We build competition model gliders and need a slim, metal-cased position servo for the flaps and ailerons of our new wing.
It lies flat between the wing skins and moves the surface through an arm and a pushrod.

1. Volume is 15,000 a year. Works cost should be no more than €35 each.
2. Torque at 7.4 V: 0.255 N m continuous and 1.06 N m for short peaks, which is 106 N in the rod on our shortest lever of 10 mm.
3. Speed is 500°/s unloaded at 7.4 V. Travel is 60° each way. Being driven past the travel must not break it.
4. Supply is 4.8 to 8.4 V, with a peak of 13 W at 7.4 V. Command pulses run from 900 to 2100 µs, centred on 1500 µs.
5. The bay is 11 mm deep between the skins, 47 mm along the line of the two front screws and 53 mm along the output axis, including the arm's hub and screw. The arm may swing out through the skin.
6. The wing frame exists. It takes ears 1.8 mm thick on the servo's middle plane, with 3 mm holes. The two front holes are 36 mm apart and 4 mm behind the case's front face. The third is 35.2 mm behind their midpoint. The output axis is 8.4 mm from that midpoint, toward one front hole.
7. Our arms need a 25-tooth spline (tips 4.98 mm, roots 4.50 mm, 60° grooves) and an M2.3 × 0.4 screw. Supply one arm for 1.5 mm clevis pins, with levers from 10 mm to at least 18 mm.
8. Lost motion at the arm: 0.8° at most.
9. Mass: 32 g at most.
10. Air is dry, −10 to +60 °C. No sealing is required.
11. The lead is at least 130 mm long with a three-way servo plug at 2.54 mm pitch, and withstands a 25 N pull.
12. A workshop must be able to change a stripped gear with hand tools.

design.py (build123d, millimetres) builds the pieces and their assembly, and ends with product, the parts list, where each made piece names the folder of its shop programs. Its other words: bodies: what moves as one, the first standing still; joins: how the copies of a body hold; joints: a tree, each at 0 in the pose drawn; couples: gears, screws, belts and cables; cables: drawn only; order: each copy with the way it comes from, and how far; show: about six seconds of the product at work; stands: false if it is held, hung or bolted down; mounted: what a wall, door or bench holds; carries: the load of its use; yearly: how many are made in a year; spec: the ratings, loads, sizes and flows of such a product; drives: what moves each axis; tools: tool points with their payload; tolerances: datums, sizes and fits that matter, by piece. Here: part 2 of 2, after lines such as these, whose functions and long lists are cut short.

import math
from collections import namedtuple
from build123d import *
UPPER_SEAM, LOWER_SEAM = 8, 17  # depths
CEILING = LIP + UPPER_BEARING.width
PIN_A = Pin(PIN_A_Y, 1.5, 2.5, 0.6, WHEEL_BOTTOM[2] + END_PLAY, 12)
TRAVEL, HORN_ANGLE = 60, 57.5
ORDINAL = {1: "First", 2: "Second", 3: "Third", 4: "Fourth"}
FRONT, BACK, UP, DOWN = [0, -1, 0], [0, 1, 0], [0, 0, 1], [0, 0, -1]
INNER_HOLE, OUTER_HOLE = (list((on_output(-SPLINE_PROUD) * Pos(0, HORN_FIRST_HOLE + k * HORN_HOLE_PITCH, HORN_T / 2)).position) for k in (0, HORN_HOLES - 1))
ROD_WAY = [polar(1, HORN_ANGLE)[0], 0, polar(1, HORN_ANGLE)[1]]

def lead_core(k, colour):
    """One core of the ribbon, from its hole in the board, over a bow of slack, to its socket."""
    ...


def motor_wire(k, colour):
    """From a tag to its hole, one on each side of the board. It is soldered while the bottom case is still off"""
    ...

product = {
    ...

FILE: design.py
    # Rails: 4.8 to 8.4 V from the receiver through the plug and the 26 AWG lead, 1.74 A at most; 3.3 V, 10 mA, from the regulator U2.
    # Motor: H-bridge Q1 to Q4 (5 A, interlocked, with a brake state), by the red and blue wires. U1 reads the current at the shunt R8 through the amplifier U3,
    # and chops it at 1.97 A. From 7.4 V up, with gears of 75% efficiency, that is a stall torque of 1.1 N m.
    # Potentiometer: 3.3 V and a converter input of U1, by its own three pins, which are soldered to the board.
    # Command: pulses of 900 to 2100 microseconds on the orange core, to the timer input of U1. There is no holding brake or stop button.
    # The position loop, the travel limits, the supply cap of 1.74 A and the stall cut-out on the measured current are firmware, loaded at TP1 and not given here
    "cables": [
        *[lead_core(k, colour) for k, colour in enumerate(("#7a3b2e", "#f0402f", "#f7a823"))],
        *[motor_wire(k, colour) for k, colour in enumerate(("red", "blue"))],
    ],
    "order": [
        {"put": ["Middle case-1"]},
        {"put": ["Lower bearing outer ring-1", "Lower bearing inner ring-1"], "from": FRONT, "travel": 10},
        {"put": ["Gear pin A-1", "Gear pin B-1"], "from": FRONT, "travel": 10},  # with an anvil under the deck
        {"group": "motor", "steps": [
            {"put": ["Motor can-1", "Motor end cap-1", "Motor rotor-1"]},
            {"put": ["Motor pinion-1"], "from": FRONT, "travel": 5},  # with retaining compound
        ]},
        {"put": ["@motor"], "from": BACK, "travel": 15},  # on three dots of elastic adhesive, so that it can be twisted out again
        *[step for k, name in ORDINAL.items() for step in (
            {"group": f"gear {k}", "steps": [{"put": [f"{name} wheel-1"]}, {"put": [f"{name} pinion-1"], "from": FRONT, "travel": 4}]},  # pressed with retaining compound
            {"put": [f"@gear {k}"], "from": FRONT, "travel": 12},  # its bore is lapped to size once it is pressed together; pins and teeth are greased
        )],
        {"put": ["Output gear-1"], "from": FRONT, "travel": 14},
        {"group": "top", "steps": [
            {"put": ["Top case-1"]},
            {"put": ["Upper bearing outer ring-1", "Upper bearing inner ring-1"], "from": BACK, "travel": 10},
        ]},
        {"put": ["@top"], "from": FRONT, "travel": 14},
        {"put": ["Potentiometer-1", "Potentiometer rotor-1"], "from": BACK, "travel": 12},  # centred by the output gear's stub, then bonded
        {"put": ["Control board-1"], "from": BACK, "travel": 12},  # with the lead on it; potentiometer and motor are soldered to it here, in the open
        {"put": ["Grommet-1"], "from": BACK, "travel": 8},  # comes bonded on the lead
        {"group": "bottom", "steps": [
            {"put": ["Bottom case-1"]},
            {"put": ["Insulating film-1"], "from": FRONT, "travel": 22},
            {"put": ["Board pad-1"], "from": FRONT, "travel": 22},
        ]},
        {"put": ["@bottom"], "from": BACK, "travel": 20},
        {"put": [f"Case screw-{k}" for k in (1, 2, 3, 4)], "from": FRONT, "travel": 22},  # with thread lock
        {"put": ["Plug-1", "Plug socket-1", "Plug socket-2", "Plug socket-3"], "from": BACK, "travel": 20},  # comes crimped on the lead
        {"put": ["Sticker-1"], "from": DOWN, "travel": 10},
        {"put": ["Horn-1"], "from": FRONT, "travel": 6},
        {"put": ["Horn screw-1"], "from": FRONT, "travel": 8},  # with thread lock
    ],
    "show": [{"move": {"output": -HORN_ANGLE}, "seconds": 1.5}, {"move": {"output": -TRAVEL - HORN_ANGLE}, "seconds": 1.5}, {"move": {"output": 0}, "seconds": 3}],
    "carries": [{"on": ["Horn-1"], "newtons": 52, "way": ROD_WAY}],  # 1.06 N m at the outer hole
    "spec": {
        "grams": 28, "volts": 7.4, "watts": 13,
        "loads": [{"joint": "output", "newton_metres": 1.06}, {"on": "Horn-1", "newtons": 106, "way": ROD_WAY, "at": INNER_HOLE}],
    },
    "tolerances": {  # the seats of pin A are finish-milled, unlike the drilled screw holes of the same size
        case: {"features": [{"at": [0, PIN_A.y, seam - depth], "size": "H9"}]}
        for case, seam, depth in (("Top case", UPPER_SEAM, (PIN_A.top + CEILING) / 2), ("Middle case", LOWER_SEAM, (PIN_A.boss + PIN_A.end) / 2))
    },
    "stands": False,
    "mounted": ["Top case-1", "Bottom case-1"],
}
